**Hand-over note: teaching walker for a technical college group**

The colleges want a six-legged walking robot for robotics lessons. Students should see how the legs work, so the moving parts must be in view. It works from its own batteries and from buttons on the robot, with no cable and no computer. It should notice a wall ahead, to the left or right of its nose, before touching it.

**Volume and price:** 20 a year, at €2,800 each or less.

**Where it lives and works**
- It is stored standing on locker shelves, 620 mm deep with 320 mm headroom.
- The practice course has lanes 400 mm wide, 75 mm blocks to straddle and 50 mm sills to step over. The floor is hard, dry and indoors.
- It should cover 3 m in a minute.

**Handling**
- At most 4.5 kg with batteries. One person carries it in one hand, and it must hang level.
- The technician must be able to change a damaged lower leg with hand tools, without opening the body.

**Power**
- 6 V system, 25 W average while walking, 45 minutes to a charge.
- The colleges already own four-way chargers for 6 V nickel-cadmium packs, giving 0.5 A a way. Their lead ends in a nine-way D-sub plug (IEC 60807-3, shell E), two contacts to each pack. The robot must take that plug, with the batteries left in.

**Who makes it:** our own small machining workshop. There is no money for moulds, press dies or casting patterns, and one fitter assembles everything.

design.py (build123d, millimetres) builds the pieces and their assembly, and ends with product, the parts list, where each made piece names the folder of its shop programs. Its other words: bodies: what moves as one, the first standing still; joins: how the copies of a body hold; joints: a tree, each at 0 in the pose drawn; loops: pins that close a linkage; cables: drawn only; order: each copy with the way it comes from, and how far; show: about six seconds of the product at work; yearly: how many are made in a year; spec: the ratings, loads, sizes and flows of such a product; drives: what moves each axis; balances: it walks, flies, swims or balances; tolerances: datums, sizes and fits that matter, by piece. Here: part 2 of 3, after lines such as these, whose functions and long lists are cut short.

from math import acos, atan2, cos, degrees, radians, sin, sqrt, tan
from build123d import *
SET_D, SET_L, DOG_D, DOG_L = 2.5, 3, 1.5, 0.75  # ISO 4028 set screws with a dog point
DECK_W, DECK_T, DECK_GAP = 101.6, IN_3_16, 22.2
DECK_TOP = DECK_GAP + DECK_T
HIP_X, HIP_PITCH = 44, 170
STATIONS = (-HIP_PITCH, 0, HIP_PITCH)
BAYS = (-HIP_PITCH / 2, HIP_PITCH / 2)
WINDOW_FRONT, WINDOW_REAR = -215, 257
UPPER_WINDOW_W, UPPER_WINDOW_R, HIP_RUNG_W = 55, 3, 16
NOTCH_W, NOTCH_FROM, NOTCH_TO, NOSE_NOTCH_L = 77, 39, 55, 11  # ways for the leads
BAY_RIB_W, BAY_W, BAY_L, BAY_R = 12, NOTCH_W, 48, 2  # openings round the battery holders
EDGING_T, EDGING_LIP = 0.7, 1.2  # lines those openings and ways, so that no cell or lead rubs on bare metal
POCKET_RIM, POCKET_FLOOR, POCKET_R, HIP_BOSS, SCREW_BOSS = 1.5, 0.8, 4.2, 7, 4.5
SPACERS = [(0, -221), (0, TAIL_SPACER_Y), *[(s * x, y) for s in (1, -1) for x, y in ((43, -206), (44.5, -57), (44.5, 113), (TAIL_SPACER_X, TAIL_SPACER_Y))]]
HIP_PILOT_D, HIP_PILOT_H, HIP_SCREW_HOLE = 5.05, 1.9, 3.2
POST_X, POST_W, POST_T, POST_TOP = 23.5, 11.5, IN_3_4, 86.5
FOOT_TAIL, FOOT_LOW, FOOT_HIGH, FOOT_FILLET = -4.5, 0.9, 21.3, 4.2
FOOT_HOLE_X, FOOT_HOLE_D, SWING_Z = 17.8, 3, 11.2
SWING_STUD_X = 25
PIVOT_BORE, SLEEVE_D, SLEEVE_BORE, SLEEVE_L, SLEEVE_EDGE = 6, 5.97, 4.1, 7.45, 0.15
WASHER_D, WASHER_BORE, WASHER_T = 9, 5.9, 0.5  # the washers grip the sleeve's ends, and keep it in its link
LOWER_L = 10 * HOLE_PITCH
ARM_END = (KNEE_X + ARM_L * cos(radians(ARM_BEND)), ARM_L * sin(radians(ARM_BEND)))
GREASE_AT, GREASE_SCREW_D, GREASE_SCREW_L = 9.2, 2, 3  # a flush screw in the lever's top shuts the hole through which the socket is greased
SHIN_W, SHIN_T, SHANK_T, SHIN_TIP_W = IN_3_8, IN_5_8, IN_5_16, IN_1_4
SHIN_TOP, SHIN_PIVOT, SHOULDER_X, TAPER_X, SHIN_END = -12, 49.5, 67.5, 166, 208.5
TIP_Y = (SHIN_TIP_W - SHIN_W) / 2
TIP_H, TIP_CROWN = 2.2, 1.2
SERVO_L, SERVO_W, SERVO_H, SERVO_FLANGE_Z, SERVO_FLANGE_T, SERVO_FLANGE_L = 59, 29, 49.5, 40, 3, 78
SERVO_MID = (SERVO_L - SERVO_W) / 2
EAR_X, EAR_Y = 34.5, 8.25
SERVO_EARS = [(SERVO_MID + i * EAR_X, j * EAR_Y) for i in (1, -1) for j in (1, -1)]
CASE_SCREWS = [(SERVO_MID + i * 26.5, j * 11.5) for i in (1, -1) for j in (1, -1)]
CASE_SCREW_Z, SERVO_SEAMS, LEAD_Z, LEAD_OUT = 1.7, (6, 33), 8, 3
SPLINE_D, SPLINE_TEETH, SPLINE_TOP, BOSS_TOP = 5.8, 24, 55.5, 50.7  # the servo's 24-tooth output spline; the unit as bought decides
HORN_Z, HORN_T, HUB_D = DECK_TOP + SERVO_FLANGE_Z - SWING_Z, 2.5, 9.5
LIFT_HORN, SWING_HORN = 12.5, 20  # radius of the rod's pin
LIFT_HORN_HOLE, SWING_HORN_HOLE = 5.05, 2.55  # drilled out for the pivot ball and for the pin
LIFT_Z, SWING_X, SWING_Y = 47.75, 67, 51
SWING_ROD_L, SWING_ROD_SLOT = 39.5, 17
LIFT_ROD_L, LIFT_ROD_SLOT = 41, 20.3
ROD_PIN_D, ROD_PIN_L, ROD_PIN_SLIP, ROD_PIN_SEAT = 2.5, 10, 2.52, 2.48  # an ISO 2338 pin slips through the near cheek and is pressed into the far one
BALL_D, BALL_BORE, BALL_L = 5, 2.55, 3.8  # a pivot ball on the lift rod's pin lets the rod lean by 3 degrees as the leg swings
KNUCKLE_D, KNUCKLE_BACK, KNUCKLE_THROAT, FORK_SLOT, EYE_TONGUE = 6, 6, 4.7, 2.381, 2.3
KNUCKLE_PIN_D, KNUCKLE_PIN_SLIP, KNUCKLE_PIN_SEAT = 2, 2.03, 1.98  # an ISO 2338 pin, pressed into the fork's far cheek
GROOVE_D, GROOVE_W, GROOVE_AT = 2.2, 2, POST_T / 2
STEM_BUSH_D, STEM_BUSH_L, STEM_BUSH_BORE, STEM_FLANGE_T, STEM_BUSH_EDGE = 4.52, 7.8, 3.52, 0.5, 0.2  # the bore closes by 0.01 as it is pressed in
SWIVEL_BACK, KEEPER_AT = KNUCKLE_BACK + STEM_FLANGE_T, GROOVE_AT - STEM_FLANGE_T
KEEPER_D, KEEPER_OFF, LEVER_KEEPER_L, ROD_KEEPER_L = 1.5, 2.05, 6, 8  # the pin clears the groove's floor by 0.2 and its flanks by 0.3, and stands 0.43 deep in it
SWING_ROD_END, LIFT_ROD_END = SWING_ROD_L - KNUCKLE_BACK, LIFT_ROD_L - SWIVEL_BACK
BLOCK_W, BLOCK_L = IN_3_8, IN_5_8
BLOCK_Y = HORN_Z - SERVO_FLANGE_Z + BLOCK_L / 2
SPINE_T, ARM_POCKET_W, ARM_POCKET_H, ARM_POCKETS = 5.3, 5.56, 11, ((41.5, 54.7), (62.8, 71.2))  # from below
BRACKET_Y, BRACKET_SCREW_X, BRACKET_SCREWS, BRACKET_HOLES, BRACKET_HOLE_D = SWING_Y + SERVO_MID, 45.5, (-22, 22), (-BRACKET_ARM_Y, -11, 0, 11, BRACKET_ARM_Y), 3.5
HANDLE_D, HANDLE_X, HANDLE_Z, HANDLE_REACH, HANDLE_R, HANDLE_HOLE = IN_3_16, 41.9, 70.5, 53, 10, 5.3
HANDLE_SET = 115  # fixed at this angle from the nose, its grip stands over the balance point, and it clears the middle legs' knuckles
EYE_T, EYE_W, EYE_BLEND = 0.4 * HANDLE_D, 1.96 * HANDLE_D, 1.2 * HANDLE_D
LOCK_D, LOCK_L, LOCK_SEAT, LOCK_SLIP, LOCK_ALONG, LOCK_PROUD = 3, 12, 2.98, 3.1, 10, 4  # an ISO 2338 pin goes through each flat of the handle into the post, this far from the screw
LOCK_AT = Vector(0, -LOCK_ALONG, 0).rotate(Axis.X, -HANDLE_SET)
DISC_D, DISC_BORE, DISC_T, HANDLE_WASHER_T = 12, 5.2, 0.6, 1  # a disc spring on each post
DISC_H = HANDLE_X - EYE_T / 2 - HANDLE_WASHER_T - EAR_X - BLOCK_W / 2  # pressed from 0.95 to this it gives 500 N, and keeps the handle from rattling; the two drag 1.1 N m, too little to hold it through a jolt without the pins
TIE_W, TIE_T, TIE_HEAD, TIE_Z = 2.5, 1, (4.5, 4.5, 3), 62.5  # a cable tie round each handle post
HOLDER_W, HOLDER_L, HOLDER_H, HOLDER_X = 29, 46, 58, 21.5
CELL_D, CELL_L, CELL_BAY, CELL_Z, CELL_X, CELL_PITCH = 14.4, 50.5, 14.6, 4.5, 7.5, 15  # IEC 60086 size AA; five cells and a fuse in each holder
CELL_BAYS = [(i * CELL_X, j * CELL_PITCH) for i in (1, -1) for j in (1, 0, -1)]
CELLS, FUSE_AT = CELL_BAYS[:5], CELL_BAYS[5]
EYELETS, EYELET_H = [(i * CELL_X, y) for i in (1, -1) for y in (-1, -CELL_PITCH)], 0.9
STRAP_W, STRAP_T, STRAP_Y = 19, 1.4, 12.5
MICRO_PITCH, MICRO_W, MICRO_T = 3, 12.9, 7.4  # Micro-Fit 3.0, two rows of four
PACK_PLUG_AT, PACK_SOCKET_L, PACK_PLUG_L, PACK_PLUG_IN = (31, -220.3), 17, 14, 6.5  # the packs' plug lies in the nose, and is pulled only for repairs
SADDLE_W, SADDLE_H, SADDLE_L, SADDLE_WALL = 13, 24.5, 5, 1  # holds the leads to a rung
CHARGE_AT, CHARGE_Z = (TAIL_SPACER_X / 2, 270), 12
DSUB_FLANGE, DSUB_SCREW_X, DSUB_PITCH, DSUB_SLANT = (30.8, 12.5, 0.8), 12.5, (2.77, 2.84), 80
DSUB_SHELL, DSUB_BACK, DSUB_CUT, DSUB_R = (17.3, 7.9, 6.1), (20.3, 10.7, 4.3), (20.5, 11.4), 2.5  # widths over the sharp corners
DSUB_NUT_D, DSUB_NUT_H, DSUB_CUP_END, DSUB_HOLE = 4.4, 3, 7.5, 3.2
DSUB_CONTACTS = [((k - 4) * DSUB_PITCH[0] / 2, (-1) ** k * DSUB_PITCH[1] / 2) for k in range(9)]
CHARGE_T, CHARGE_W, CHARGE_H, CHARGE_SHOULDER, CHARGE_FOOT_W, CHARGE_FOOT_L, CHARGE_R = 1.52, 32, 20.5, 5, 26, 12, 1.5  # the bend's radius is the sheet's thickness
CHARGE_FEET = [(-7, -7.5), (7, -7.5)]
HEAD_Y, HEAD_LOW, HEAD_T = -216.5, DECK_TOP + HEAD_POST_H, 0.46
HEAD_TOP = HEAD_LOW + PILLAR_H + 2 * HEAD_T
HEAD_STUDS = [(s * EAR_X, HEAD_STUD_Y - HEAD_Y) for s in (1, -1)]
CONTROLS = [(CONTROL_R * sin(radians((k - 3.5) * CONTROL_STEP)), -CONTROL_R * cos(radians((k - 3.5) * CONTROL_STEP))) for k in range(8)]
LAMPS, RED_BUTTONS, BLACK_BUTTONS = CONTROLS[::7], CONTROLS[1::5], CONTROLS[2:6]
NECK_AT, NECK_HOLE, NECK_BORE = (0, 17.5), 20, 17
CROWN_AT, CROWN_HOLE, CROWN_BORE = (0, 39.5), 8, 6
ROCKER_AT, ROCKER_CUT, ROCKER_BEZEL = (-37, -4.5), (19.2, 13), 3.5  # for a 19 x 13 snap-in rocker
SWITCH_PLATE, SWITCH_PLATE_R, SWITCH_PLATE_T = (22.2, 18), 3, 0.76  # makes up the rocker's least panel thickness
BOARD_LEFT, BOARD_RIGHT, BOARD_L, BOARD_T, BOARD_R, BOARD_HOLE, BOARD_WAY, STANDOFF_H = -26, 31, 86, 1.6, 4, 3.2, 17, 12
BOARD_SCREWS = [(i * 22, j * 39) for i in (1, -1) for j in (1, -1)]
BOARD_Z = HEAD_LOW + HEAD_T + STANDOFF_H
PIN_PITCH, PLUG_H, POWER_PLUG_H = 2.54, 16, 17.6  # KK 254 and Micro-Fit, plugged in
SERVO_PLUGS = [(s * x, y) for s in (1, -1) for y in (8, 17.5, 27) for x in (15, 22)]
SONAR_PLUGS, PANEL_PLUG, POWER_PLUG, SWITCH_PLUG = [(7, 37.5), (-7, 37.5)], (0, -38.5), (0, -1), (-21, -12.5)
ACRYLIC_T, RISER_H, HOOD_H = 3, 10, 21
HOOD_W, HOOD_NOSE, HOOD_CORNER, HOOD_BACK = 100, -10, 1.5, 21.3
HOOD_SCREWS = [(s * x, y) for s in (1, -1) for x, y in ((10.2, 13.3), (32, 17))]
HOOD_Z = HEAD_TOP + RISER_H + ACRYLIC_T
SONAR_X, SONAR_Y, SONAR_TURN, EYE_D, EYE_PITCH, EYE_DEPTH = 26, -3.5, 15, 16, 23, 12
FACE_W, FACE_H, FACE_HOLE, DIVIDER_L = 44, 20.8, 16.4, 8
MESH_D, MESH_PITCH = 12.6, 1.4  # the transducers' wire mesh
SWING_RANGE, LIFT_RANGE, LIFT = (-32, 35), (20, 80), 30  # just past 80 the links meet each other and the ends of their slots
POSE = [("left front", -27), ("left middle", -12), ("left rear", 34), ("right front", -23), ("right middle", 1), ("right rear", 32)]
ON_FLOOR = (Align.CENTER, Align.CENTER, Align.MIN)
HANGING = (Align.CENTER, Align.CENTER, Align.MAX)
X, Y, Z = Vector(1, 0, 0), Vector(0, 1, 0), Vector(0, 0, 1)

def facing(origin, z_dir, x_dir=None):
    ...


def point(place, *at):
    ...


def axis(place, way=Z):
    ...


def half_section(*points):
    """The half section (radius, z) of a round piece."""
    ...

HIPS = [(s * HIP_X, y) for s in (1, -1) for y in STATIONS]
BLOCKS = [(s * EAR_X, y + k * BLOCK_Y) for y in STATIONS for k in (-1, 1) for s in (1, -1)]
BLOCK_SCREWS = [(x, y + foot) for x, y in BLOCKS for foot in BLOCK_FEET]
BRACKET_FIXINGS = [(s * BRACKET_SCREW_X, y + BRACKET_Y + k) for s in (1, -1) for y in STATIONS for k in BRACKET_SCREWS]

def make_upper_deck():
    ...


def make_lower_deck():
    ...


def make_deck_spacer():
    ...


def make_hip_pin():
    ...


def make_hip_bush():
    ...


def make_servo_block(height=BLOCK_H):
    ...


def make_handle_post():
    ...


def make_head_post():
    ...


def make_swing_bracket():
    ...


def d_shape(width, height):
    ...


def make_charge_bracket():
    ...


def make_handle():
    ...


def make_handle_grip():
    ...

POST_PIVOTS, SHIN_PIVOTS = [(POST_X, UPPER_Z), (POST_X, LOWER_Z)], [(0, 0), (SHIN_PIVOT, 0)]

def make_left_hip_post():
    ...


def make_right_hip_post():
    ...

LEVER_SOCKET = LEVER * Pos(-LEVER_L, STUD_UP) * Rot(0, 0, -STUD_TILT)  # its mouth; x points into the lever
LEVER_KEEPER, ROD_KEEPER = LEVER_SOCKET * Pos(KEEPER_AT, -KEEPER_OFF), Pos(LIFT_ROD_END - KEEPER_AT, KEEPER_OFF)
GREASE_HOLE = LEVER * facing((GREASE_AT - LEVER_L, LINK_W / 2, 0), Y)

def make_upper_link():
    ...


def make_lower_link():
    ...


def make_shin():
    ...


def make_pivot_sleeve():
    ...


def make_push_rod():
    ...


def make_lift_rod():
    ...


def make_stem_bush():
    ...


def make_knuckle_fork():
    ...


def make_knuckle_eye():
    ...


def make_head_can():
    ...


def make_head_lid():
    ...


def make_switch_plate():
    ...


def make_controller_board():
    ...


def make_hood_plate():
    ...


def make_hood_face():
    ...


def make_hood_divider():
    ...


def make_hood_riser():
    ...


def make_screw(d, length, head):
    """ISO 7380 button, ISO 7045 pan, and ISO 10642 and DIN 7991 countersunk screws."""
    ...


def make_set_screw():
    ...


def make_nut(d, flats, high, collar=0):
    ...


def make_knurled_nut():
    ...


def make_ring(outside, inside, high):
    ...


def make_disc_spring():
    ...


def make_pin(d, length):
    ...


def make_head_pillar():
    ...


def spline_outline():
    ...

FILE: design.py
def make_servo():
    with BuildPart() as case:
        with BuildSketch():
            with Locations((SERVO_MID, 0)):
                RectangleRounded(SERVO_L, SERVO_W, 1.5)
        extrude(amount=SERVO_H)
        with BuildSketch(Plane.YZ):  # bevels along the base
            with Locations((SERVO_W / 2, 0), (-SERVO_W / 2, 0)):
                Polygon((-2, 0), (0, -3), (2, 0), (0, 3), align=None)
        extrude(amount=SERVO_L, both=True, mode=Mode.SUBTRACT)
        with BuildSketch(Plane.XZ):  # bevels of the gear cover
            with Locations((SERVO_MID + SERVO_L / 2, SERVO_H), (SERVO_MID - SERVO_L / 2, SERVO_H)):
                Polygon((-5, 0), (0, -4), (5, 0), (0, 4), align=None)
        extrude(amount=SERVO_W, both=True, mode=Mode.SUBTRACT)
        with BuildSketch(*[Plane.XY.offset(z) for z in SERVO_SEAMS]):
            with Locations((SERVO_MID, 0)):
                Rectangle(SERVO_L + 2, SERVO_W + 2)
                RectangleRounded(SERVO_L - 0.8, SERVO_W - 0.8, 1.1, mode=Mode.SUBTRACT)
        extrude(amount=0.5, mode=Mode.SUBTRACT)
        with BuildSketch(Plane.XY.offset(SERVO_FLANGE_Z)):
            with Locations((SERVO_MID, 0)):
                RectangleRounded(SERVO_FLANGE_L, SERVO_W - 3.2, 3)
            with Locations(SERVO_EARS):
                Circle(4.5 / 2, mode=Mode.SUBTRACT)
        extrude(amount=SERVO_FLANGE_T)
        with Locations((0, 0, SERVO_H)):
            Cylinder(7.5, BOSS_TOP - SERVO_H, align=ON_FLOOR)
            Hole(6.05 / 2, 8)
        with Locations((-SERVO_W / 2, 0, LEAD_Z)):
            Box(2 * LEAD_OUT, 7, 4.6)
        with Locations([facing((x, y, 0), -Z) for x, y in CASE_SCREWS]):
            CounterBoreHole(1, 2.2, CASE_SCREW_Z, 24)
        with BuildSketch():  # gate mark
            with Locations((SERVO_MID - 3, 0)):
                Circle(2.2)
        extrude(amount=0.3, mode=Mode.SUBTRACT)
    return case.part


def make_servo_shaft():
    with BuildPart() as shaft:
        with Locations((0, 0, SERVO_H - 8)):
            Cylinder(3, BOSS_TOP + 8.5 - SERVO_H, align=ON_FLOOR)
        extrude(spline_outline().moved(Pos(0, 0, BOSS_TOP + 0.5)), SPLINE_TOP - BOSS_TOP - 0.5)
        with Locations((0, 0, SPLINE_TOP)):
            Hole(3 / 2, 8)
    return shaft.part


def make_horn(pin_at, pin_hole, nose, tail, tip):
    with BuildPart() as horn:
        with BuildSketch(Plane.XY.offset(HORN_Z - HORN_T / 2)):
            Polygon((pin_at, nose), (0, HUB_D / 2), (tip - tail, tip), (tip - tail, -tip), (0, -HUB_D / 2), (pin_at, -nose), align=None)
            for x, outside, hole in ((pin_at, nose, pin_hole), (tip - tail, tip, SWING_HORN_HOLE)):
                with Locations((x, 0)):
                    Circle(outside)
                    Circle(hole / 2, mode=Mode.SUBTRACT)
        extrude(amount=HORN_T)
        with Locations((0, 0, HORN_Z + HORN_T / 2)):
            Cylinder(HUB_D / 2 + 0.1, HORN_Z + HORN_T / 2 - BOSS_TOP - 0.8, align=HANGING)
            Hole(3.2 / 2)
        extrude(spline_outline().moved(Pos(0, 0, BOSS_TOP)), SPLINE_TOP - BOSS_TOP, mode=Mode.SUBTRACT)
    return horn.part


def make_pivot_ball():
    with BuildPart() as ball:
        Sphere(BALL_D / 2)
        Box(2 * BALL_D, 2 * BALL_D, BALL_L, mode=Mode.INTERSECT)
        Hole(BALL_BORE / 2)
    return ball.part


def make_edging(width, length, radius, start=None):
    """A U-section strip round an opening of the upper deck, or round its end beyond x = start."""
    with BuildPart() as edging:
        with BuildSketch(Plane.XY.offset(-EDGING_T)):
            RectangleRounded(width + 2 * EDGING_LIP, length + 2 * EDGING_LIP, radius + EDGING_LIP)
        extrude(amount=DECK_T + 2 * EDGING_T)
        with BuildSketch():
            Rectangle(2 * width, 2 * length)
            RectangleRounded(width, length, radius, mode=Mode.SUBTRACT)
        extrude(amount=DECK_T, mode=Mode.SUBTRACT)
        with BuildSketch():
            RectangleRounded(width - 2 * EDGING_T, length - 2 * EDGING_T, radius - EDGING_T)
        extrude(amount=2 * DECK_T, both=True, mode=Mode.SUBTRACT)
        if start:
            split(bisect_by=Plane.YZ.offset(start))
    return edging.part


def make_cable_tie():
    with BuildPart() as tie:
        with BuildSketch():
            RectangleRounded(BLOCK_W + 2 * TIE_T, BLOCK_L + 2 * TIE_T, TIE_T)
            Rectangle(BLOCK_W, BLOCK_L, mode=Mode.SUBTRACT)
        extrude(amount=TIE_W)
        with Locations((0, -(BLOCK_L + TIE_HEAD[1]) / 2)):
            Box(*TIE_HEAD, align=ON_FLOOR)
            with Locations((0, -TIE_T / 2, TIE_HEAD[2])):
                Box(TIE_W, 2 * TIE_T, TIE_T, mode=Mode.SUBTRACT)
    return tie.part


def make_battery_holder():
    with BuildPart() as holder:
        with BuildSketch():
            RectangleRounded(HOLDER_W, HOLDER_L, 3)
        extrude(amount=HOLDER_H)
        with BuildSketch(Plane.XY.offset(CELL_Z)):
            with Locations(CELL_BAYS):
                Circle(CELL_BAY / 2)
            with Locations([(x * 1.9, y) for x, y in CELL_BAYS]):
                Rectangle(2 * CELL_X - 1, CELL_D - 0.7)
        extrude(amount=CELL_L, mode=Mode.SUBTRACT)
        with Locations([(x, y, HOLDER_H) for x, y in EYELETS]):
            Hole(1.5, 2.5)
            with Locations((0, 0, -2.5)):  # room for the eyelet's rolled end
                Cylinder(2.2, 0.5, align=HANGING, mode=Mode.SUBTRACT)
    return holder.part


def make_eyelet():
    with BuildPart() as eyelet:
        revolve(half_section((1, -3), (2.2, -3), (2.2, -2.5), (1.5, -2.5), (1.5, 0), (3.2, 0), (2.8, EYELET_H), (1, EYELET_H)), Axis.Z)
    return eyelet.part


def make_cell():
    r = CELL_D / 2
    with BuildPart() as cell:
        revolve(half_section((0, 0), (r - 0.4, 0), (r, 0.5), (r, 48.6), (r - 0.4, 49.1), (2.55, 49.1), (2.55, CELL_L), (0, CELL_L)), Axis.Z)
    return cell.part


def make_pack_fuse():
    with BuildPart() as fuse:
        with Locations((0, 0, CELL_L / 2)):
            Box(1.1, 13, 32)
            Box(0.2, 5, CELL_L)
        with Locations((0, 0, 0.1), (0, 0, CELL_L - 0.1)):  # the tabs' ends, bent over onto the contacts
            Box(5, 5, 0.2)
    return fuse.part


def make_wire_saddle():
    with BuildPart() as saddle:
        with BuildSketch(Plane.XZ):
            with Locations((0, SADDLE_H / 2 + SADDLE_WALL)):
                RectangleRounded(SADDLE_W + 2 * SADDLE_WALL, SADDLE_H + 2 * SADDLE_WALL, 2 * SADDLE_WALL)
                RectangleRounded(SADDLE_W, SADDLE_H, SADDLE_WALL, mode=Mode.SUBTRACT)
            with Locations((0, SADDLE_H + 2 * SADDLE_WALL)):
                Rectangle(SADDLE_WALL, 4 * SADDLE_WALL, mode=Mode.SUBTRACT)
        extrude(amount=SADDLE_L / 2, both=True)
        Box(SADDLE_W + 6, SADDLE_L + 3, SADDLE_WALL, align=ON_FLOOR)
    return saddle.part


def make_battery_strap():
    side, edge = HOLDER_X + HOLDER_W / 2, DECK_W / 2
    half = [(edge, -DECK_T), (edge, 0), (side, DECK_GAP - 2), (side, HOLDER_H)]
    with BuildPart() as strap:
        with BuildSketch(Plane.XZ):
            loop = Polygon(*half, *[(-x, z) for x, z in reversed(half)], align=None, mode=Mode.PRIVATE)
            offset(loop, STRAP_T)
            add(loop, mode=Mode.SUBTRACT)
        extrude(amount=STRAP_W / 2, both=True)
    return strap.part


def make_pack_socket():
    """It lies on its side, with its mouth at x = 0."""
    with BuildPart() as socket:
        with Locations((-PACK_SOCKET_L / 2, 0)):
            Box(PACK_SOCKET_L, MICRO_W, MICRO_T, align=ON_FLOOR)
        with Locations((0, 0, MICRO_T / 2)):
            Box(2 * PACK_PLUG_IN, MICRO_W - 1.4, MICRO_T - 1.4, mode=Mode.SUBTRACT)
        with Locations((-2, 0, MICRO_T)):  # the catch
            Box(2, 3, 1, align=ON_FLOOR)
    return socket.part


def make_pack_plug():
    out = PACK_PLUG_L - PACK_PLUG_IN
    with BuildPart() as plug:
        with Locations((out / 2, 0)):
            Box(out, MICRO_W, MICRO_T - 0.2, align=(Align.CENTER, Align.CENTER, Align.CENTER))
        Box(2 * PACK_PLUG_IN, MICRO_W - 1.5, MICRO_T - 1.5)
        with BuildSketch(Plane.XZ):  # the latch
            Polygon(*[(x, MICRO_T / 2 + z) for x, z in ((2, -1), (3.5, -1), (3.5, 1.1), (out - 1, 1.4), (out - 1, 2.4), (-5, 2.1), (-3.1, 0.5), (-3.1, 1.1), (2, 1.1))], align=None)
        extrude(amount=1.5, both=True)
    return plug.part


def make_charge_socket():
    """The front of its flange lies on z = 0, and the plug comes from +z."""
    shell, back = d_shape(*DSUB_SHELL[:2]), d_shape(*DSUB_BACK[:2])
    with BuildPart() as socket:
        with BuildSketch():
            RectangleRounded(*DSUB_FLANGE[:2], 1)
        extrude(amount=-DSUB_FLANGE[2])
        extrude(shell, DSUB_SHELL[2], dir=Z)
        extrude(back, DSUB_BACK[2], dir=-Z)
        with Locations((DSUB_SCREW_X, 0), (-DSUB_SCREW_X, 0)):
            Cylinder(DSUB_NUT_D / 2, DSUB_NUT_H, align=HANGING)
            Hole(3 / 2)
        with Locations(DSUB_CONTACTS):
            Cylinder(0.8, DSUB_CUP_END, align=HANGING)
        with Locations([(x, y, DSUB_SHELL[2]) for x, y in DSUB_CONTACTS]):
            Hole(0.6, 5)
    return socket.part


def make_grommet(hole, inside):
    r, lip = hole / 2, 1.5
    with BuildPart() as grommet:
        revolve(half_section((inside / 2, -HEAD_T - lip), (r + 1, -HEAD_T - lip), (r + lip, -HEAD_T), (r, -HEAD_T), (r, 0), (r + lip, 0), (r + 1, lip), (inside / 2, lip)), Axis.Z)
    return grommet.part


def make_button():
    with BuildPart() as button:
        Cylinder(2.5, 4, align=ON_FLOOR)
        Cylinder(2.5, HEAD_T, align=HANGING)
        with Locations((0, 0, -HEAD_T)):
            Cylinder(3.5, 9, align=HANGING)
        with Locations((2, 0, -9), (-2, 0, -9)):
            Box(0.5, 2, 3.5, align=HANGING)
        with Locations((0, 0, 4)):
            Hole(1.25, 6)
    return button.part


def make_button_cap(d):
    with BuildPart() as cap:
        revolve(half_section((0, 0), (1.25, 0), (1.25, 4.6), (d / 2, 4.7), (d / 2, 7.2), (d / 2 - 0.3, 7.5), (0, 7.5)), Axis.Z)
    return cap.part


def make_lamp():
    with BuildPart() as lamp:
        revolve(half_section((0, -8), (3, -8), (3, 0), (4, 0), (3.6, 3), (2.8, 3), (1.6, 0.6), (0, 0.6)), Axis.Z)
        with Locations((0, 0, 1.6)):
            Sphere(1.5)
        with Locations((2, 0, -8), (-2, 0, -8)):
            Box(0.5, 0.5, 4.5, align=HANGING)
    return lamp.part


def make_rocker_switch():
    panel = HEAD_T + SWITCH_PLATE_T
    with BuildPart() as switch:
        Box(21, 15, ROCKER_BEZEL, align=ON_FLOOR)
        with BuildSketch():
            RectangleRounded(19, 12.8, 0.3)
        extrude(amount=-11)
        with BuildSketch(Plane.XZ):  # snap barbs
            for s in (1, -1):
                Polygon(*[(s * 9, -panel), (s * 9, -7), (s * 10.1, -panel)][::-s], align=None)
        extrude(amount=3, both=True)
        with Locations((3.5, 0, -11), (-3.5, 0, -11)):
            Box(0.8, 4.8, 6, align=HANGING)
        with Locations((0, 0, ROCKER_BEZEL)):
            Box(16.6, 10, 3, align=HANGING, mode=Mode.SUBTRACT)
    return switch.part


def make_rocker():
    with BuildPart() as rocker:
        with BuildSketch(Plane.YZ):
            Polygon(*[(y, ROCKER_BEZEL + z) for y, z in ((-5, -3), (5, -3), (5, 4), (0, 1.8), (-5, 1))], align=None)
        extrude(amount=8.3, both=True)
    return rocker.part


def make_sonar():
    with BuildPart() as sonar:
        with Locations((0, 0, -EYE_DEPTH)):
            Box(43, 20, 1.6, align=HANGING)
            Box(30, 14, 3.4, align=HANGING)
    return sonar.part


def make_transducer():
    with BuildPart() as transducer:
        Cylinder(EYE_D / 2, EYE_DEPTH, align=HANGING)
        fillet(transducer.edges().sort_by(Axis.Z)[-1], 0.7)
        Hole(MESH_D / 2, 1)
        with BuildSketch(Plane.XY.offset(-1)):
            with Locations([place for place in GridLocations(MESH_PITCH, MESH_PITCH, 8, 8).local_locations if place.position.length < (MESH_D - MESH_PITCH) / 2]):
                Rectangle(0.7 * MESH_PITCH, 0.7 * MESH_PITCH)
        extrude(amount=-0.5, mode=Mode.SUBTRACT)
    return transducer.part


def make_plug(ways):
    with BuildPart() as plug:
        Box(ways * PIN_PITCH, 5.8, 3.2, align=ON_FLOOR)
        Box(ways * PIN_PITCH + 0.4, 4.6, PLUG_H, align=ON_FLOOR)
        with Locations((0, 2.5)):  # the keying wall
            Box((ways - 1) * PIN_PITCH, 0.8, 11, align=ON_FLOOR)
    return plug.part


def make_power_plug():
    with BuildPart() as plug:
        Box(MICRO_W + 2.8, MICRO_T, 9.9, align=ON_FLOOR)
        Box(MICRO_W, MICRO_T - 0.2, POWER_PLUG_H, align=ON_FLOOR)
        with Locations((0, MICRO_T / 2, 6)):  # the latch
            Box(3, 4, 10, align=ON_FLOOR)
    return plug.part


# ---------------------------------------------------------------- where everything stands

def meet(p, a, q, b, hand):
    """The point of a plane that lies a from p and b from q, left (1) or right (-1) of the line p q."""
    p, way = Vector(p), Vector(q) - Vector(p)
    return p + way.normalized().rotate(Axis.Z, hand * degrees(acos((a * a + way.length ** 2 - b * b) / (2 * a * way.length)))) * a


def heading(p, q):
    return degrees(atan2(q.Y - p.Y, q.X - p.X))


LEVER_SLOPE = LIFT - degrees(atan2(ARM_END[1], ARM_END[0]))
UPPER_AT, LOWER_AT = (Vector(p) for p in POST_PIVOTS)
KNEE_AT = UPPER_AT + Vector(ARM_END).rotate(Axis.Z, LEVER_SLOPE)
ANKLE_AT = meet(LOWER_AT, LOWER_L, KNEE_AT, SHIN_PIVOT, -1)
SHIN_SLOPE = heading(KNEE_AT, ANKLE_AT)
SOLE_AT = KNEE_AT + Vector(SHIN_END + TIP_H, TIP_Y - TIP_CROWN).rotate(Axis.Z, SHIN_SLOPE)
BODY = Pos(0, 0, -SOLE_AT.Y)
HEAD = BODY * Pos(0, HEAD_Y, 0)
LID, CAN_TOP, BOARD = HEAD * Pos(0, 0, HEAD_LOW + HEAD_T), HEAD * Pos(0, 0, HEAD_TOP), HEAD * Pos(0, 0, BOARD_Z + BOARD_T)
FLIP = Rot(0, 180, 0)
ROCKER = HEAD * Pos(*ROCKER_AT, HEAD_LOW) * FLIP
SONARS = [HEAD * Pos(s * SONAR_X, SONAR_Y, HOOD_Z + FACE_H / 2) * Rot(0, 0, s * SONAR_TURN) * Rot(90, 0, 0) for s in (1, -1)]
DIVIDERS = [*[place * Pos(u, 0, v) * Rot(0, 90, 0) * Pos(0, 0, -ACRYLIC_T / 2) for place, s in zip(SONARS, (1, -1))
              for u, v in ((0, -DIVIDER_L / 2), (s * (FACE_W + ACRYLIC_T) / 2, -1 - DIVIDER_L / 2))],
            *[HEAD * facing((0, HOOD_NOSE + 0.2 + DIVIDER_L / 2, HOOD_Z + FACE_H / 2), X * s, Y) for s in (1, -1)]]
HOLDERS = [BODY * Pos(s * HOLDER_X, y, 0) for y in BAYS for s in (1, -1)]
SIDES = [Rot(), Rot(0, 0, 180)]
BLOCK_PLACES = [BODY * Pos(x, y, DECK_TOP) * SIDES[x < 0] for x, y in BLOCKS]
BAY_EDGINGS = [BODY * Pos(s * (BAY_W + BAY_RIB_W) / 4, y, DECK_GAP) for y in BAYS for s in (1, -1)]
NOTCH_EDGINGS = [BODY * Pos(0, y + way * (NOTCH_FROM + NOTCH_TO) / 2, DECK_GAP) * side for y in STATIONS for way in (-1, 1) for side in SIDES][2:]
NOSE_EDGINGS = [BODY * Pos(0, WINDOW_FRONT + NOSE_NOTCH_L / 2, DECK_GAP) * side for side in SIDES]
HANDLE = BODY * Pos(0, -BLOCK_Y, HANDLE_Z)
HANDLE_UP = HANDLE * Rot(-HANDLE_SET, 0, 0)
HANDLE_SIDES = [HANDLE * facing((0, 0, 0), X * s, Y) for s in (1, -1)]
CHARGE = BODY * Pos(CHARGE_AT)
CHARGE_SOCKET = CHARGE * facing((0, 0, CHARGE_Z), Y, -X)

class Leg:
    """The places of one leg's pieces. A right leg is a left one turned round."""

    def __init__(self, index, name, swing):
        self.n, self.name, self.swing = index + 1, name, swing
        self.side, self.y = (1 if index < 3 else -1), STATIONS[index % 3]
        s = self.side
        station = BODY * Pos(0, self.y, 0) * Rot(0, 0, 90 - 90 * s)
        self.hip = station * Pos(HIP_X, 0, 0) * Rot(0, 0, s * swing)
        self.post = self.hip * Rot(90, 0, 0)
        self.upper = self.post * Pos(UPPER_AT) * Rot(0, 0, LEVER_SLOPE)
        self.lower = self.post * Pos(LOWER_AT) * Rot(0, 0, heading(LOWER_AT, ANKLE_AT))
        self.shin = self.post * Pos(KNEE_AT) * Rot(0, 0, SHIN_SLOPE)
        self.pivots = [self.post * Pos(p) for p in (UPPER_AT, LOWER_AT, KNEE_AT, ANKLE_AT)]
        self.lift_servo = station * facing((SERVO_MID, -HORN_Z, LIFT_Z), Y, -X)
        self.lift_socket = self.upper * LEVER_SOCKET
        self.lift_horn, self.lift_rod = self.crank(self.lift_servo, LIFT_HORN, LIFT_ROD_L, point(self.lift_socket, -SWIVEL_BACK, 0, 0), 1)
        self.lift_fork, self.lift_eye = self.knuckle(self.lift_socket, self.lift_rod, LIFT_ROD_L)
        self.bracket = station * Pos(0, s * BRACKET_Y, DECK_TOP)
        self.swing_servo = BODY * facing((s * SWING_X, self.y + SWING_Y, DECK_TOP + SERVO_FLANGE_Z), -Z, Y)
        self.swing_socket = self.post * facing((SWING_STUD_X, SWING_Z, -s * POST_T / 2), Y * -s, Z * s)
        self.swing_horn, self.swing_rod = self.crank(self.swing_servo, SWING_HORN, SWING_ROD_L, point(self.swing_socket, -KNUCKLE_BACK, 0, 0), s)
        self.swing_fork, self.swing_eye = self.knuckle(self.swing_socket, self.swing_rod, SWING_ROD_L, Z)

    @staticmethod
    def knuckle(socket, rod, length, pin=None):
        """Fork and eye between a socket and a push rod; the pin stands square to both stems."""
        pin, centre = pin or axis(rod, X).cross(axis(socket, X)), point(rod, length, 0, 0)
        return facing(centre, -axis(socket, X), pin), facing(centre, axis(rod, X), pin)

    @staticmethod
    def crank(servo, radius, length, knuckle, hand):
        """Horn and push rod of a servo, for the place of the rod's knuckle."""
        end = point(servo.inverse(), *knuckle) - Z * HORN_Z
        pin = meet((0, 0), radius, (end.X, end.Y), sqrt(length ** 2 - end.Z ** 2), hand)
        way = (end - pin).normalized()
        return servo * Rot(0, 0, heading(Vector(), pin)), servo * facing(pin + Z * HORN_Z, way * way.Z - Z, way)


LEGS = [Leg(k, *pose) for k, pose in enumerate(POSE)]
SERVOS = [leg.lift_servo for leg in LEGS] + [leg.swing_servo for leg in LEGS]
HORNS = [leg.lift_horn for leg in LEGS] + [leg.swing_horn for leg in LEGS]
RODS = [leg.lift_rod for leg in LEGS] + [leg.swing_rod for leg in LEGS]
FORKS = [leg.lift_fork for leg in LEGS] + [leg.swing_fork for leg in LEGS]
EYES = [leg.lift_eye for leg in LEGS] + [leg.swing_eye for leg in LEGS]
STRONG = [leg.n for leg in LEGS if leg.y == 0]  # a middle leg stands alone on its side of a tripod, so its lift servo is the stronger kind
PLAIN = [n for n in range(1, len(SERVOS) + 1) if n not in STRONG]
PIVOTS = [place for leg in LEGS for place in leg.pivots]
SOCKETS = [BOARD * Pos(p) * Rot(0, 0, 90) for p in SERVO_PLUGS]

if __name__ == "__main__":
    spacer, bush, block, head_post, handle_post = make_deck_spacer(), make_hip_bush(), make_servo_block(), make_head_post(), make_handle_post()
    bracket, left_post, right_post, upper, lower, shin = make_swing_bracket(), make_left_hip_post(), make_right_hip_post(), make_upper_link(), make_lower_link(), make_shin()
    sleeve, rod, lift_rod, stem_bush, washer = make_pivot_sleeve(), make_push_rod(), make_lift_rod(), make_stem_bush(), make_ring(WASHER_D, WASHER_BORE, WASHER_T)
    servo, shaft = make_servo(), make_servo_shaft()
    lift_horn, swing_horn = make_horn(LIFT_HORN, LIFT_HORN_HOLE, 4.4, 13.5, 2.3), make_horn(SWING_HORN, SWING_HORN_HOLE, 3, 16, 3)
    fork, eye, knuckle_pin, ball = make_knuckle_fork(), make_knuckle_eye(), make_pin(KNUCKLE_PIN_D, KNUCKLE_D), make_pivot_ball()
    hip_pin, set_screw, rod_pin, pillar = make_hip_pin(), make_set_screw(), make_pin(ROD_PIN_D, ROD_PIN_L), make_head_pillar()
    deck_screw, post_screw, shin_screw = make_screw(3, 10, "sunk"), make_screw(4, 18, "sunk"), make_screw(4, 16, "sunk")
    button_screw, case_screw, pan_screw = make_screw(4, 8, "button"), make_screw(2, 20, "pan"), make_screw(3, 6, "pan")
    hood_screw, riser_screw, handle_screw = make_screw(3, 10, "pan"), make_screw(3, 20, "pan"), make_screw(5, 20, "pan")
    lock_nut, button_nut, lamp_nut, knurled = make_nut(5, 8, 4.7, 1.5), make_nut(5, 7, 1.5), make_nut(6, 9, 2), make_knurled_nut()
    flat_washer, disc_spring, standoff, hood_standoff = make_ring(10, 5.3, HANDLE_WASHER_T), make_disc_spring(), make_nut(3, 5.5, STANDOFF_H), make_ring(5.5, 3, HOOD_H)
    holder, eyelet, cell, fuse, strap, saddle = make_battery_holder(), make_eyelet(), make_cell(), make_pack_fuse(), make_battery_strap(), make_wire_saddle()
    plate, face, divider, sonar, transducer = make_hood_plate(), make_hood_face(), make_hood_divider(), make_sonar(), make_transducer()
    button, red_cap, black_cap, lamp = make_button(), make_button_cap(3.9), make_button_cap(2.8), make_lamp()
    servo_plug, sonar_plug, tie, lock_pin = make_plug(3), make_plug(4), make_cable_tie(), make_pin(LOCK_D, LOCK_L)
    lever_keeper, rod_keeper, grease_screw = make_pin(KEEPER_D, LEVER_KEEPER_L), make_pin(KEEPER_D, ROD_KEEPER_L), make_screw(GREASE_SCREW_D, GREASE_SCREW_L, "sunk")
    bay_edging = make_edging((BAY_W - BAY_RIB_W) / 2, BAY_L, BAY_R)
    notch_edging, nose_edging = (make_edging(NOTCH_W, length, UPPER_WINDOW_R, UPPER_WINDOW_W / 2 + UPPER_WINDOW_R) for length in (NOTCH_TO - NOTCH_FROM, NOSE_NOTCH_L))
    post_side, set_top = EAR_X + BLOCK_W / 2, GROOVE_D / 2 + SET_L
    assembly = Compound(children=[
        BODY * Pos(0, 0, DECK_GAP) * make_upper_deck(),  # Upper deck-1
        BODY * Pos(0, 0, -DECK_T) * make_lower_deck(),  # Lower deck-1
        *[BODY * Pos(p) * spacer for p in SPACERS],  # Deck spacer
        *[BODY * Pos(*p, DECK_TOP) * deck_screw for p in SPACERS],  # Deck screw
        *[BODY * Pos(*p, -DECK_T) * FLIP * deck_screw for p in SPACERS],  # Deck screw
        *[BODY * Pos(*p, DECK_GAP) * FLIP * deck_screw for p in BLOCK_SCREWS],  # Deck screw
        *[place * bay_edging for place in BAY_EDGINGS],  # Bay edging
        *[place * notch_edging for place in NOTCH_EDGINGS],  # Notch edging
        *[place * nose_edging for place in NOSE_EDGINGS],  # Nose edging
        *[BODY * Pos(*p, DECK_TOP) * head_post for p in BLOCKS[:2]],  # Head post
        *[BODY * Pos(*p, DECK_TOP) * handle_post for p in BLOCKS[4:6]],  # Handle post
        *[HANDLE * facing(LOCK_AT, X * s) * Pos(0, 0, post_side + LOCK_PROUD - LOCK_L) * lock_pin for s in (1, -1)],  # Handle lock pin
        *[BODY * Pos(*p, TIE_Z) * tie for p in BLOCKS[4:6]],  # Cable tie
        *[place * block for place in BLOCK_PLACES[2:4] + BLOCK_PLACES[6:]],  # Servo block
        *[leg.bracket * bracket for leg in LEGS],  # Swing bracket
        *[BODY * Pos(*p, DECK_TOP + SPINE_T) * deck_screw for p in BRACKET_FIXINGS],  # Bracket screw
        *[SERVOS[n - 1] * servo for n in PLAIN],  # Servo
        *[HORNS[n - 1] * shaft for n in PLAIN],  # Servo shaft
        *[SERVOS[n - 1] * servo for n in STRONG],  # Middle servo
        *[HORNS[n - 1] * shaft for n in STRONG],  # Middle servo shaft
        *[place * Pos(*p, CASE_SCREW_Z) * FLIP * case_screw for place in SERVOS for p in CASE_SCREWS],  # Case screw
        *[place * Pos(*p, SERVO_FLANGE_Z + SERVO_FLANGE_T) * button_screw for place in SERVOS for p in SERVO_EARS],  # Servo screw
        *[leg.lift_horn * lift_horn for leg in LEGS],  # Lift horn
        *[leg.swing_horn * swing_horn for leg in LEGS],  # Swing horn
        *[place * Pos(0, 0, HORN_Z + HORN_T / 2) * pan_screw for place in HORNS],  # Horn screw
        *[leg.lift_rod * lift_rod for leg in LEGS],  # Lift rod
        *[leg.swing_rod * rod for leg in LEGS],  # Push rod
        *[place * Pos(0, 0, -ROD_PIN_L / 2) * rod_pin for place in RODS],  # Rod pin
        *[leg.lift_rod * ball for leg in LEGS],  # Pivot ball
        *[place * fork for place in FORKS],  # Knuckle fork
        *[place * eye for place in EYES],  # Knuckle eye
        *[place * facing((-KNUCKLE_D / 2, 0, 0), X) * knuckle_pin for place in FORKS],  # Knuckle pin
        *[leg.swing_rod * Pos(SWING_ROD_END - GROOVE_AT, 0, set_top) * set_screw for leg in LEGS],  # Stem set screw
        *[leg.post * facing((SWING_STUD_X + set_top, SWING_Z, 0), X) * set_screw for leg in LEGS],  # Stem set screw
        *[leg.lift_socket * facing((0, 0, 0), X) * stem_bush for leg in LEGS],  # Stem bush
        *[leg.lift_rod * facing((LIFT_ROD_END, 0, 0), -X) * stem_bush for leg in LEGS],  # Stem bush
        *[leg.upper * LEVER_KEEPER * Pos(0, 0, -LEVER_KEEPER_L / 2) * lever_keeper for leg in LEGS],  # Stem keeper
        *[leg.lift_rod * ROD_KEEPER * Pos(0, 0, -ROD_KEEPER_L / 2) * rod_keeper for leg in LEGS],  # Rod keeper
        *[leg.upper * GREASE_HOLE * grease_screw for leg in LEGS],  # Grease screw
        *[leg.post * left_post for leg in LEGS[:3]],  # Left hip post
        *[leg.post * right_post for leg in LEGS[3:]],  # Right hip post
        *[leg.hip * place * bush for leg in LEGS for place in (Pos(0, 0, FOOT_LOW), Pos(0, 0, FOOT_HIGH) * FLIP)],  # Hip bush
        *[BODY * Pos(*p, -HIP_PILOT_H) * hip_pin for p in HIPS],  # Hip pin
        *[BODY * Pos(*p, DECK_TOP) * deck_screw for p in HIPS],  # Hip screw
        *[BODY * Pos(*p, -DECK_T) * FLIP * deck_screw for p in HIPS],  # Hip screw
        *[leg.upper * upper for leg in LEGS],  # Upper link
        *[leg.lower * lower for leg in LEGS],  # Lower link
        *[leg.shin * shin for leg in LEGS],  # Shin
        *[leg.shin * facing((SHIN_END, TIP_Y, 0), X) * button_screw for leg in LEGS],  # Foot tip
        *[place * sleeve for place in PIVOTS],  # Pivot sleeve
        *[place * turn * Pos(0, 0, SLEEVE_L / 2 - WASHER_T) * washer for place in PIVOTS for turn in (Rot(), FLIP)],  # Pivot washer
        *[place * Pos(0, 0, POST_T / 2) * post_screw for leg in LEGS for place in leg.pivots[:2]],  # Post pivot screw
        *[place * Pos(0, 0, SHIN_T / 2) * shin_screw for leg in LEGS for place in leg.pivots[2:]],  # Shin pivot screw
        HANDLE_UP * make_handle(),  # Handle-1
        HANDLE_UP * make_handle_grip(),  # Handle grip-1
        *[place * Pos(0, 0, HANDLE_X + EYE_T / 2) * handle_screw for place in HANDLE_SIDES],  # Handle screw
        *[place * Pos(0, 0, post_side + DISC_H) * flat_washer for place in HANDLE_SIDES],  # Handle washer
        *[place * Pos(0, 0, post_side) * disc_spring for place in HANDLE_SIDES],  # Disc spring
        *[place * Pos(0, 0, post_side - BLOCK_W) * FLIP * lock_nut for place in HANDLE_SIDES],  # Handle nut
        *[place * holder for place in HOLDERS],  # Battery holder
        *[place * Pos(*p, HOLDER_H) * eyelet for place in HOLDERS for p in EYELETS],  # Contact eyelet
        *[place * Pos(*p, CELL_Z + CELL_L * (k % 2)) * Rot(180 * (k % 2), 0, 0) * cell for place in HOLDERS for k, p in enumerate(CELLS)],  # Cell
        *[place * Pos(*FUSE_AT, CELL_Z) * fuse for place in HOLDERS],  # Pack fuse
        *[BODY * Pos(0, y + STRAP_Y, 0) * strap for y in BAYS],  # Battery strap
        BODY * Pos(PACK_PLUG_AT) * make_pack_socket(),  # Pack socket-1
        BODY * Pos(*PACK_PLUG_AT, MICRO_T / 2) * make_pack_plug(),  # Pack plug-1
        CHARGE * make_charge_bracket(),  # Charge bracket-1
        CHARGE_SOCKET * make_charge_socket(),  # Charge socket-1
        *[CHARGE * Pos(*p, CHARGE_T) * pan_screw for p in CHARGE_FEET],  # Charge screw
        *[CHARGE_SOCKET * Pos(s * DSUB_SCREW_X, 0, CHARGE_T) * pan_screw for s in (1, -1)],  # Charge screw
        *[BODY * Pos(0, y, POCKET_FLOOR - DECK_T) * saddle for y in STATIONS],  # Wire saddle
        LID * make_head_lid(),  # Head lid-1
        CAN_TOP * Pos(0, 0, -HEAD_T) * FLIP * make_head_can(),  # Head can-1
        *[LID * Pos(p) * pillar for p in HEAD_STUDS],  # Head pillar
        *[CAN_TOP * Pos(p) * knurled for p in HEAD_STUDS],  # Knurled nut
        LID * Pos(NECK_AT) * make_grommet(NECK_HOLE, NECK_BORE),  # Neck grommet-1
        CAN_TOP * Pos(CROWN_AT) * make_grommet(CROWN_HOLE, CROWN_BORE),  # Sonar grommet-1
        LID * Pos(ROCKER_AT) * make_switch_plate(),  # Switch plate-1
        ROCKER * make_rocker_switch(),  # Power switch-1
        ROCKER * make_rocker(),  # Power rocker-1
        *[LID * Pos(p) * standoff for p in BOARD_SCREWS],  # Board standoff
        *[LID * Pos(*p, -HEAD_T) * FLIP * pan_screw for p in BOARD_SCREWS],  # Board screw
        *[BOARD * Pos(p) * pan_screw for p in BOARD_SCREWS],  # Board screw
        BOARD * Pos(0, 0, -BOARD_T) * make_controller_board(),  # Controller board-1
        *[place * servo_plug for place in SOCKETS],  # Servo plug
        *[BOARD * Pos(p) * sonar_plug for p in SONAR_PLUGS],  # Sonar plug
        BOARD * Pos(PANEL_PLUG) * make_plug(9),  # Panel plug-1
        BOARD * Pos(POWER_PLUG) * make_power_plug(),  # Power plug-1
        BOARD * Pos(SWITCH_PLUG) * make_plug(2),  # Switch plug-1
        *[CAN_TOP * Pos(p) * button for p in RED_BUTTONS],  # Red button
        *[CAN_TOP * Pos(p) * red_cap for p in RED_BUTTONS],  # Red button cap
        *[CAN_TOP * Pos(p) * button for p in BLACK_BUTTONS],  # Black button
        *[CAN_TOP * Pos(p) * black_cap for p in BLACK_BUTTONS],  # Black button cap
        *[CAN_TOP * Pos(p) * button_nut for p in RED_BUTTONS + BLACK_BUTTONS],  # Button nut
        *[CAN_TOP * Pos(p) * lamp for p in LAMPS],  # Lamp
        *[CAN_TOP * Pos(*p, -HEAD_T) * FLIP * lamp_nut for p in LAMPS],  # Lamp nut
        CAN_TOP * make_hood_riser(),  # Hood riser-1
        *[HEAD * Pos(0, 0, z) * plate for z in (HOOD_Z - ACRYLIC_T, HOOD_Z + HOOD_H)],  # Hood plate
        *[place * Pos(0, 0, -DIVIDER_L - ACRYLIC_T) * face for place in SONARS],  # Hood face
        *[place * divider for place in DIVIDERS],  # Hood divider
        *[HEAD * Pos(*p, HOOD_Z) * hood_standoff for p in HOOD_SCREWS],  # Hood standoff
        *[CAN_TOP * Pos(*p, -HEAD_T) * FLIP * riser_screw for p in HOOD_SCREWS],  # Riser screw
        *[HEAD * Pos(*p, HOOD_Z + HOOD_H + ACRYLIC_T) * hood_screw for p in HOOD_SCREWS],  # Hood screw
        *[place * sonar for place in SONARS],  # Sonar module
        *[place * Pos(s * EYE_PITCH / 2, 0, 0) * transducer for place in SONARS for s in (1, -1)],  # Sonar transducer
    ])


# ---------------------------------------------------------------- wiring

def copies(name, *numbers):
    return [f"{name}-{n}" for n in numbers]


def run(name, count, index=0):
    """The index-th set of count copies."""
    return copies(name, *range(index * count + 1, (index + 1) * count + 1))


def xyz(vector):
    return [round(c, 9) for c in vector]


def lead(colours, d, corners, bend=14, starts=(), ends=()):
    """Wires side by side along a line of corners on the body; they lie flat in each bend. starts, ends: each wire's own contact in a plug."""
    corners = [point(BODY, *c) for c in corners]
    marks, across = [], None
    for k, (a, b, c) in enumerate(zip(corners, corners[1:], corners[2:])):
        come, go = (b - a).normalized(), (c - b).normalized()
        reach = min(bend, (b - a).length * (0.9 if k == 0 else 0.48), (c - b).length * (0.9 if k == len(corners) - 3 else 0.48))
        flat = come.cross(go).normalized()
        across = flat if across is None or flat.dot(across) >= 0 else -flat
        marks += [(b - come * reach, come, across), (b + go * reach, go, across)]
    marks = [(corners[0], *marks[0][1:]), *marks, (corners[-1], *marks[-1][1:])]
    marks = [m for m, n in zip(marks, marks[1:]) if (n[0] - m[0]).length > 4 or m is marks[0]] + marks[-1:]
    plugs = [corner for corner, own in ((corners[0], starts), (corners[-1], ends)) if own]
    marks = [m for m in marks if not any(0 < (m[0] - plug).length < 5 for plug in plugs)]  # the wires fan out over a whole bend
    pitch = -d if ends and across.dot(Vector(ends[-1]) - Vector(ends[0])) < 0 else d
    wires = [[p + side * pitch * (k - (len(colours) - 1) / 2) for p, _, side in marks] for k in range(len(colours))]
    for wire, start in zip(wires, sorted(starts, key=lambda start: pitch * marks[0][2].dot(Vector(start)))):
        wire[0] = point(BODY, *start)
    for wire, end in zip(wires, ends):
        wire[-1], come = point(BODY, *end), marks[-2][1]
        wire[-2] += come * come.dot(wire[-1] - corners[-1])
    return [{"d": d, "finish": f"{colour} plastic", "through": [["body", xyz(p), xyz(mark[1])] for p, mark in zip(wire, marks)]} for colour, wire in zip(colours, wires)]


def contacts(middle, ways, step):
    """A row of contacts, from pin 1 on."""
    return [Vector(middle) + step * (k - (ways - 1) / 2) for k in range(ways)]


def pack_contact(index, pole):
    """y and z of a pack's plus (1) or minus (-1) in the pack plug and its socket: plus in the two front columns, minus in the two rear."""
    return PACK_PLUG_AT[1] + (index // 2 - pole - 0.5) * MICRO_PITCH, MICRO_T / 2 + (index % 2 - 0.5) * MICRO_PITCH


PLUG_TOP, POWER_TOP = BOARD_Z + BOARD_T + PLUG_H, BOARD_Z + BOARD_T + POWER_PLUG_H
NECK_Y, CROWN_Y = HEAD_Y + NECK_AT[1], HEAD_Y + CROWN_AT[1]
SERVO_COLOURS, POWER_COLOURS = ("#4a2412", "#d8401c", "#f0b030"), ("#d02818", "#151515")


def servo_lead(leg, lifts):
    """From the servo down between the decks, forward to the nose, up beside the front servo and into the head."""
    s, y, station = leg.side, leg.y, (leg.n - 1) % 3
    lane = 2 * station + lifts
    low, rank, row = 6 + 5 * station, lane % 3, lane // 3
    if lifts:
        drop = (s * 34, y - s * (HORN_Z - LEAD_Z))
        start = [(s * (SERVO_L / 2 + LEAD_OUT), drop[1], LIFT_Z), (s * 39.5, drop[1], LIFT_Z), (*drop, 34)]
    else:
        out, z = y + SWING_Y - SERVO_W / 2 - LEAD_OUT, DECK_TOP + SERVO_FLANGE_Z - LEAD_Z
        drop = (s * 34, y + 43)
        start = [(s * SWING_X, out, z), (s * SWING_X, out - 5.5, z), (s * 53, out - 3, 49), (s * 44, drop[1] - 3, 47), (*drop, 44)]
    channel = s * (1.4 + 2.4 * lifts)
    along = [(*drop, low), (channel, drop[1], low), (channel, -190 + 2 * lane, low)]
    up = -s if station else s  # the longer leads loop round the nose and climb the far side
    climb = (up * (30.4 + 1.4 * rank), -207.3 - 4.4 * row)
    if station:
        along += [(s * (47 + lane / 3), -195, low + 1), (s * (47 + lane / 3), -212 - lane / 3, low + 2), (0, -212 - lane / 3, 6 + 1.5 * lane), (climb[0], climb[1], 3 + 1.5 * lane)]
    else:
        along += [(*climb, low)]
    neck = (up * (0.8 + 1.4 * rank), NECK_Y + 2.2 - 4.4 * row)
    plug = SERVO_PLUGS[(0 if up > 0 else 6) + 2 * station + (lifts != station % 2)]  # a middle leg's lift shares its pack with two swings
    arch = [(climb[0] + up * 7, climb[1], 60), (up * (21 + 2 * rank), climb[1] + 2, 77 + 2 * rank), (*neck, 77 + 2 * rank),
            (*neck, PLUG_TOP + 6 + lane / 2), (plug[0], HEAD_Y + plug[1], PLUG_TOP + 7 + lane / 2), (plug[0], HEAD_Y + plug[1], PLUG_TOP)]
    pins = contacts(arch[-1], 3, -Y * PIN_PITCH)
    if lifts and leg.n == 1:  # the front servo is right under the head
        return lead(SERVO_COLOURS, 1.3, [start[0], (41, start[0][1], LIFT_Z), (41, climb[1] - 4, 64), *arch[1:]], ends=pins)
    return lead(SERVO_COLOURS, 1.3, [*start, *along, (*climb, 34), *arch], ends=pins)


def holder_wires(index, colours, d, aside, onward, ends):
    """Minus and plus from a holder's eyelets down between the decks, round a loop that lets the holder be lifted out, and along the places onward to their ends."""
    s, y = 1 - 2 * (index % 2), BAYS[index // 2]
    x, notch = s * HOLDER_X, y - HIP_PITCH / 2 + NOTCH_TO - 3
    way = [(x - CELL_X + 5, y - 26, HOLDER_H + 7), (x - CELL_X + 5, y - 27, 48), (s * 34, y - 26.5, 44), (s * 34, notch, 33), (s * 34, notch, 19.5),
           (s * 31, notch - 36, 19.5), (s * 17, notch - 36, 19.5), (s * 17, notch, 19.5)]
    way = [*(Vector(p) + Vector(-s, 0, -1) * aside for p in way), *onward(notch)]
    return [wire for side, colour, (ex, ey), end in zip((1, -1), colours, EYELETS[::2], ends) for wire in lead([colour], d, [
        (x + ex + 2 * side, y + ey, HOLDER_H + EYELET_H), (x + ex + 2 * side, y + ey - 1, HOLDER_H + 5 - aside), *[Vector(p) + Vector(0.5, 0.3, 0.6) * side for p in way], *end])]


def battery_lead(index):
    """Forward to the pack plug, with slack to draw that out."""
    lane = (1 - 2 * (index % 2)) * (1.5 + 2.5 * (index // 2))
    back, land = PACK_PLUG_AT[0] + PACK_PLUG_L - PACK_PLUG_IN, PACK_PLUG_AT[1] + (index - 1.5) * MICRO_PITCH
    onward = lambda y: [(lane, y, 19.5), (lane, -196, 19.5), (14 + index, land, 17)]
    turn, high = back + 11 - 1.5 * (index % 2), 20 - 1.5 * (index % 2)
    ends = [[(turn, y, high), (turn, y, z), (back, y, z)] for y, z in (pack_contact(index, pole) for pole in (-1, 1))]
    return holder_wires(index, POWER_COLOURS[:1] * 2, 1.5, 0, onward, ends)


def charge_lead(index):
    """Rearward under the servo leads to two cups of the charge socket."""
    lane = (1 - 2 * (index % 2)) * (1.5 + 2.5 * (index // 2))
    ends = [[point(BODY.inverse() * CHARGE_SOCKET, *cup, -DSUB_CUP_END - back) for back in (14, 0)] for cup in DSUB_CONTACTS[2 * index:2 * index + 2]]
    return holder_wires(index, POWER_COLOURS[1:] * 2, 1.3, 1.5, lambda y: [(lane, y - 10, 2.5), (lane, WINDOW_REAR - 40, 2.5)], ends)


def main_lead(k):
    """The four packs' plus (0) or minus (1) wires, from the pack socket up the right side to the power plug."""
    start, y, out = (PACK_PLUG_AT[0] - PACK_SOCKET_L, PACK_PLUG_AT[1] + 6 * k - 3, MICRO_T / 2), -209.5, 1.6 * (1 - k)
    climb, neck, end = -34.7 - out, (-5.1 - out, NECK_Y), (POWER_PLUG[0], HEAD_Y + POWER_PLUG[1] + (k - 0.5) * MICRO_PITCH)
    return lead(POWER_COLOURS[k:k + 1] * 4, 1.5, [start, (7 + k, *start[1:]), (3 + k, y, 4), (climb, y, 4 - out), (climb, y, 36), (-46 - out, y + 1, 56), (-33, y + 2, 80 + out), (*neck, 80 + out),
                                                  (*neck, POWER_TOP + 10 + out), (*end, POWER_TOP + 10 + out), (*end, POWER_TOP)], bend=7,
                starts=[(start[0], *pack_contact(index, 1 - 2 * k)) for index in range(4)], ends=contacts((*end, POWER_TOP), 4, -X * MICRO_PITCH))


def switch_lead(side):
    lug, pin = (ROCKER_AT[0] + 3.5 * side, HEAD_Y + ROCKER_AT[1]), (SWITCH_PLUG[0] + PIN_PITCH / 2 * side, HEAD_Y + SWITCH_PLUG[1])
    return lead(POWER_COLOURS[:1], 1.3, [(*lug, HEAD_LOW + 17), (*lug, PLUG_TOP + 8 - side), (*pin, PLUG_TOP + 8 - side), (*pin, PLUG_TOP)])

def sonar_lead(k):
    """Down through the can, and round a loop that lets the can be lifted off."""
    s, end = 1 - 2 * k, (SONAR_PLUGS[k][0], HEAD_Y + SONAR_PLUGS[k][1])
    start, out = (point(BODY.inverse() * SONARS[k], 0, 0, -EYE_DEPTH - back) for back in (3.4, 23))
    return lead(("#d02818", "#d02818", "#e86020", "#151515"), 1, [start, out, (s * 1.1, CROWN_Y, HEAD_TOP + 16), (s * 1.1, CROWN_Y, HEAD_TOP - 11),
                                                                 (s * 11, CROWN_Y + 3, HEAD_TOP - 11), (s * 29, CROWN_Y + 3, HEAD_TOP - 11), (s * 29, CROWN_Y - 5, PLUG_TOP + 5),
                                                                 (*end, PLUG_TOP + 5), (*end, PLUG_TOP)], ends=contacts((*end, PLUG_TOP), 4, -X * PIN_PITCH))


def panel_lead(k):
    """Each control's own wire, and the common return that goes on from it to its neighbour and last to the plug; both loop back, so that the can lifts off."""
    lug = lambda k, side: (CONTROLS[k][0] + 2 * side, HEAD_Y + CONTROLS[k][1], HEAD_TOP - 12.5)
    pin = lambda k: (PANEL_PLUG[0] + (k - 4) * PIN_PITCH, HEAD_Y + PANEL_PLUG[1], PLUG_TOP)
    wire = lambda colour, a, *way: lead([colour], 0.8, [a, (*a[:2], a[2] - 3.5), *way])
    loop = lambda k: [(pin(k)[0], HEAD_Y - 22, PLUG_TOP + 13), (pin(k)[0], HEAD_Y - 5, PLUG_TOP + 13), (pin(k)[0], HEAD_Y - 5, PLUG_TOP + 3), (*pin(k)[:2], PLUG_TOP + 3), pin(k)]
    return wire("#e8e8e8", lug(k, -1), *loop(k)) + wire("#151515", lug(k, 1), *([(*lug(k + 1, 1)[:2], HEAD_TOP - 16), lug(k + 1, 1)] if k < 7 else loop(8)))


# ---------------------------------------------------------------- mechanism and assembly

SERVO_STALL, SERVO_SPEED, STRONG_STALL, STRONG_SPEED = 1.3, 270, 2, 175  # N m and degrees a second at 6 V; the stronger kind has the same motor, geared lower
SAG, DUTY = 5.4 / 6, 0.5  # the packs give 5.4 V under load; such servos have no rated torque, and half the stall torque stands for it
# The horn turns 2.45 times as far as the upper link at the standing lift of 30, and 2.15 times at the least anywhere from 20 to 80.
# The horn turns 1.25 to 1.85 times as far as the hip from -32 to 32, and 1.02 times at 35.
LIFT_LEAST, LIFT_STANDING, SWING_LEAST, SWING_MOST = 2.15, 2.45, 1, 1.85


def put(names, way=None, travel=0):
    step = {"put": [names] if isinstance(names, str) else names}
    return step if way is None else {**step, "from": xyz(way), "travel": travel}


def group(name, *steps):
    return {"group": name, "steps": list(steps)}


def hinge(name, on, moves, place, **more):
    return {"name": name, "type": "hinge", "on": on, "moves": moves, "at": xyz(place.position), "axis": xyz(axis(place)), **more}


def pivot_pieces(leg, k):
    index = 4 * (leg.n - 1) + k
    return run("Pivot sleeve", 1, index) + run("Pivot washer", 2, index)


def post_name(leg):
    return f"Left hip post-{leg.n}" if leg.side > 0 else f"Right hip post-{leg.n - 3}"


def servo_parts(n):
    """Case and shaft of the n-th servo: six lifts, then six swings."""
    name, k = ("Middle servo", STRONG.index(n) + 1) if n in STRONG else ("Servo", PLAIN.index(n) + 1)
    return [f"{name}-{k}", f"{name} shaft-{k}"]


def leg_bodies(leg):
    n, m, name = leg.n, leg.n + 6, leg.name
    return {
        f"{name} hip": [post_name(leg), *run("Hip bush", 2, n - 1), f"Knuckle fork-{m}", f"Knuckle pin-{m}", f"Stem set screw-{m}",
                        *run("Post pivot screw", 2, n - 1), *pivot_pieces(leg, 0), *pivot_pieces(leg, 1)],
        f"{name} upper link": [f"Upper link-{n}", f"Stem bush-{n}", f"Stem keeper-{n}", f"Grease screw-{n}"],
        f"{name} lower link": [f"Lower link-{n}"],
        f"{name} shin": [f"Shin-{n}", f"Foot tip-{n}", *run("Shin pivot screw", 2, n - 1), *pivot_pieces(leg, 2), *pivot_pieces(leg, 3)],
        f"{name} lift horn": [servo_parts(n)[1], f"Lift horn-{n}", f"Horn screw-{n}"],
        f"{name} lift rod": [f"Lift rod-{n}", f"Rod pin-{n}", f"Pivot ball-{n}", f"Stem bush-{m}", f"Rod keeper-{n}"],
        f"{name} lift fork": [f"Knuckle fork-{n}", f"Knuckle pin-{n}"],
        f"{name} lift eye": [f"Knuckle eye-{n}"],
        f"{name} swing horn": [servo_parts(m)[1], f"Swing horn-{n}", f"Horn screw-{m}"],
        f"{name} swing rod": [f"Push rod-{n}", f"Rod pin-{m}", f"Knuckle eye-{m}", f"Stem set screw-{n}"]}


STEM_LANDS = [Pos(0, 0, -KNUCKLE_BACK - depth) for depth in (STEM_BUSH_L / 4, 3 * STEM_BUSH_L / 4)]  # a stem bears toward both ends of its bush


def leg_joints(leg):
    name = leg.name
    return [
        hinge(f"{name} swing", "body", f"{name} hip", leg.hip * Pos(0, 0, DECK_GAP / 2) * Rot(90 - 90 * leg.side, 0, 0), range=[a - leg.swing for a in SWING_RANGE]),
        hinge(f"{name} lift", f"{name} hip", f"{name} upper link", leg.pivots[0], range=[a - LIFT for a in LIFT_RANGE]),
        hinge(f"{name} knee", f"{name} upper link", f"{name} shin", leg.pivots[2]),
        hinge(f"{name} lower pivot", f"{name} hip", f"{name} lower link", leg.pivots[1]),
        hinge(f"{name} lift servo", "body", f"{name} lift horn", leg.lift_horn * Pos(0, 0, BOSS_TOP - 3)),
        hinge(f"{name} lift rod ball", f"{name} lift horn", f"{name} lift rod", Pos(leg.lift_rod.position), type="ball"),
        hinge(f"{name} knuckle swivel", f"{name} upper link", f"{name} lift fork", leg.lift_fork * STEM_LANDS[0]),
        hinge(f"{name} knuckle pin", f"{name} lift fork", f"{name} lift eye", leg.lift_fork * Rot(0, 90, 0)),
        hinge(f"{name} swing servo", "body", f"{name} swing horn", leg.swing_horn * Pos(0, 0, BOSS_TOP - 3)),
        hinge(f"{name} swing rod pin", f"{name} swing horn", f"{name} swing rod", leg.swing_rod)]
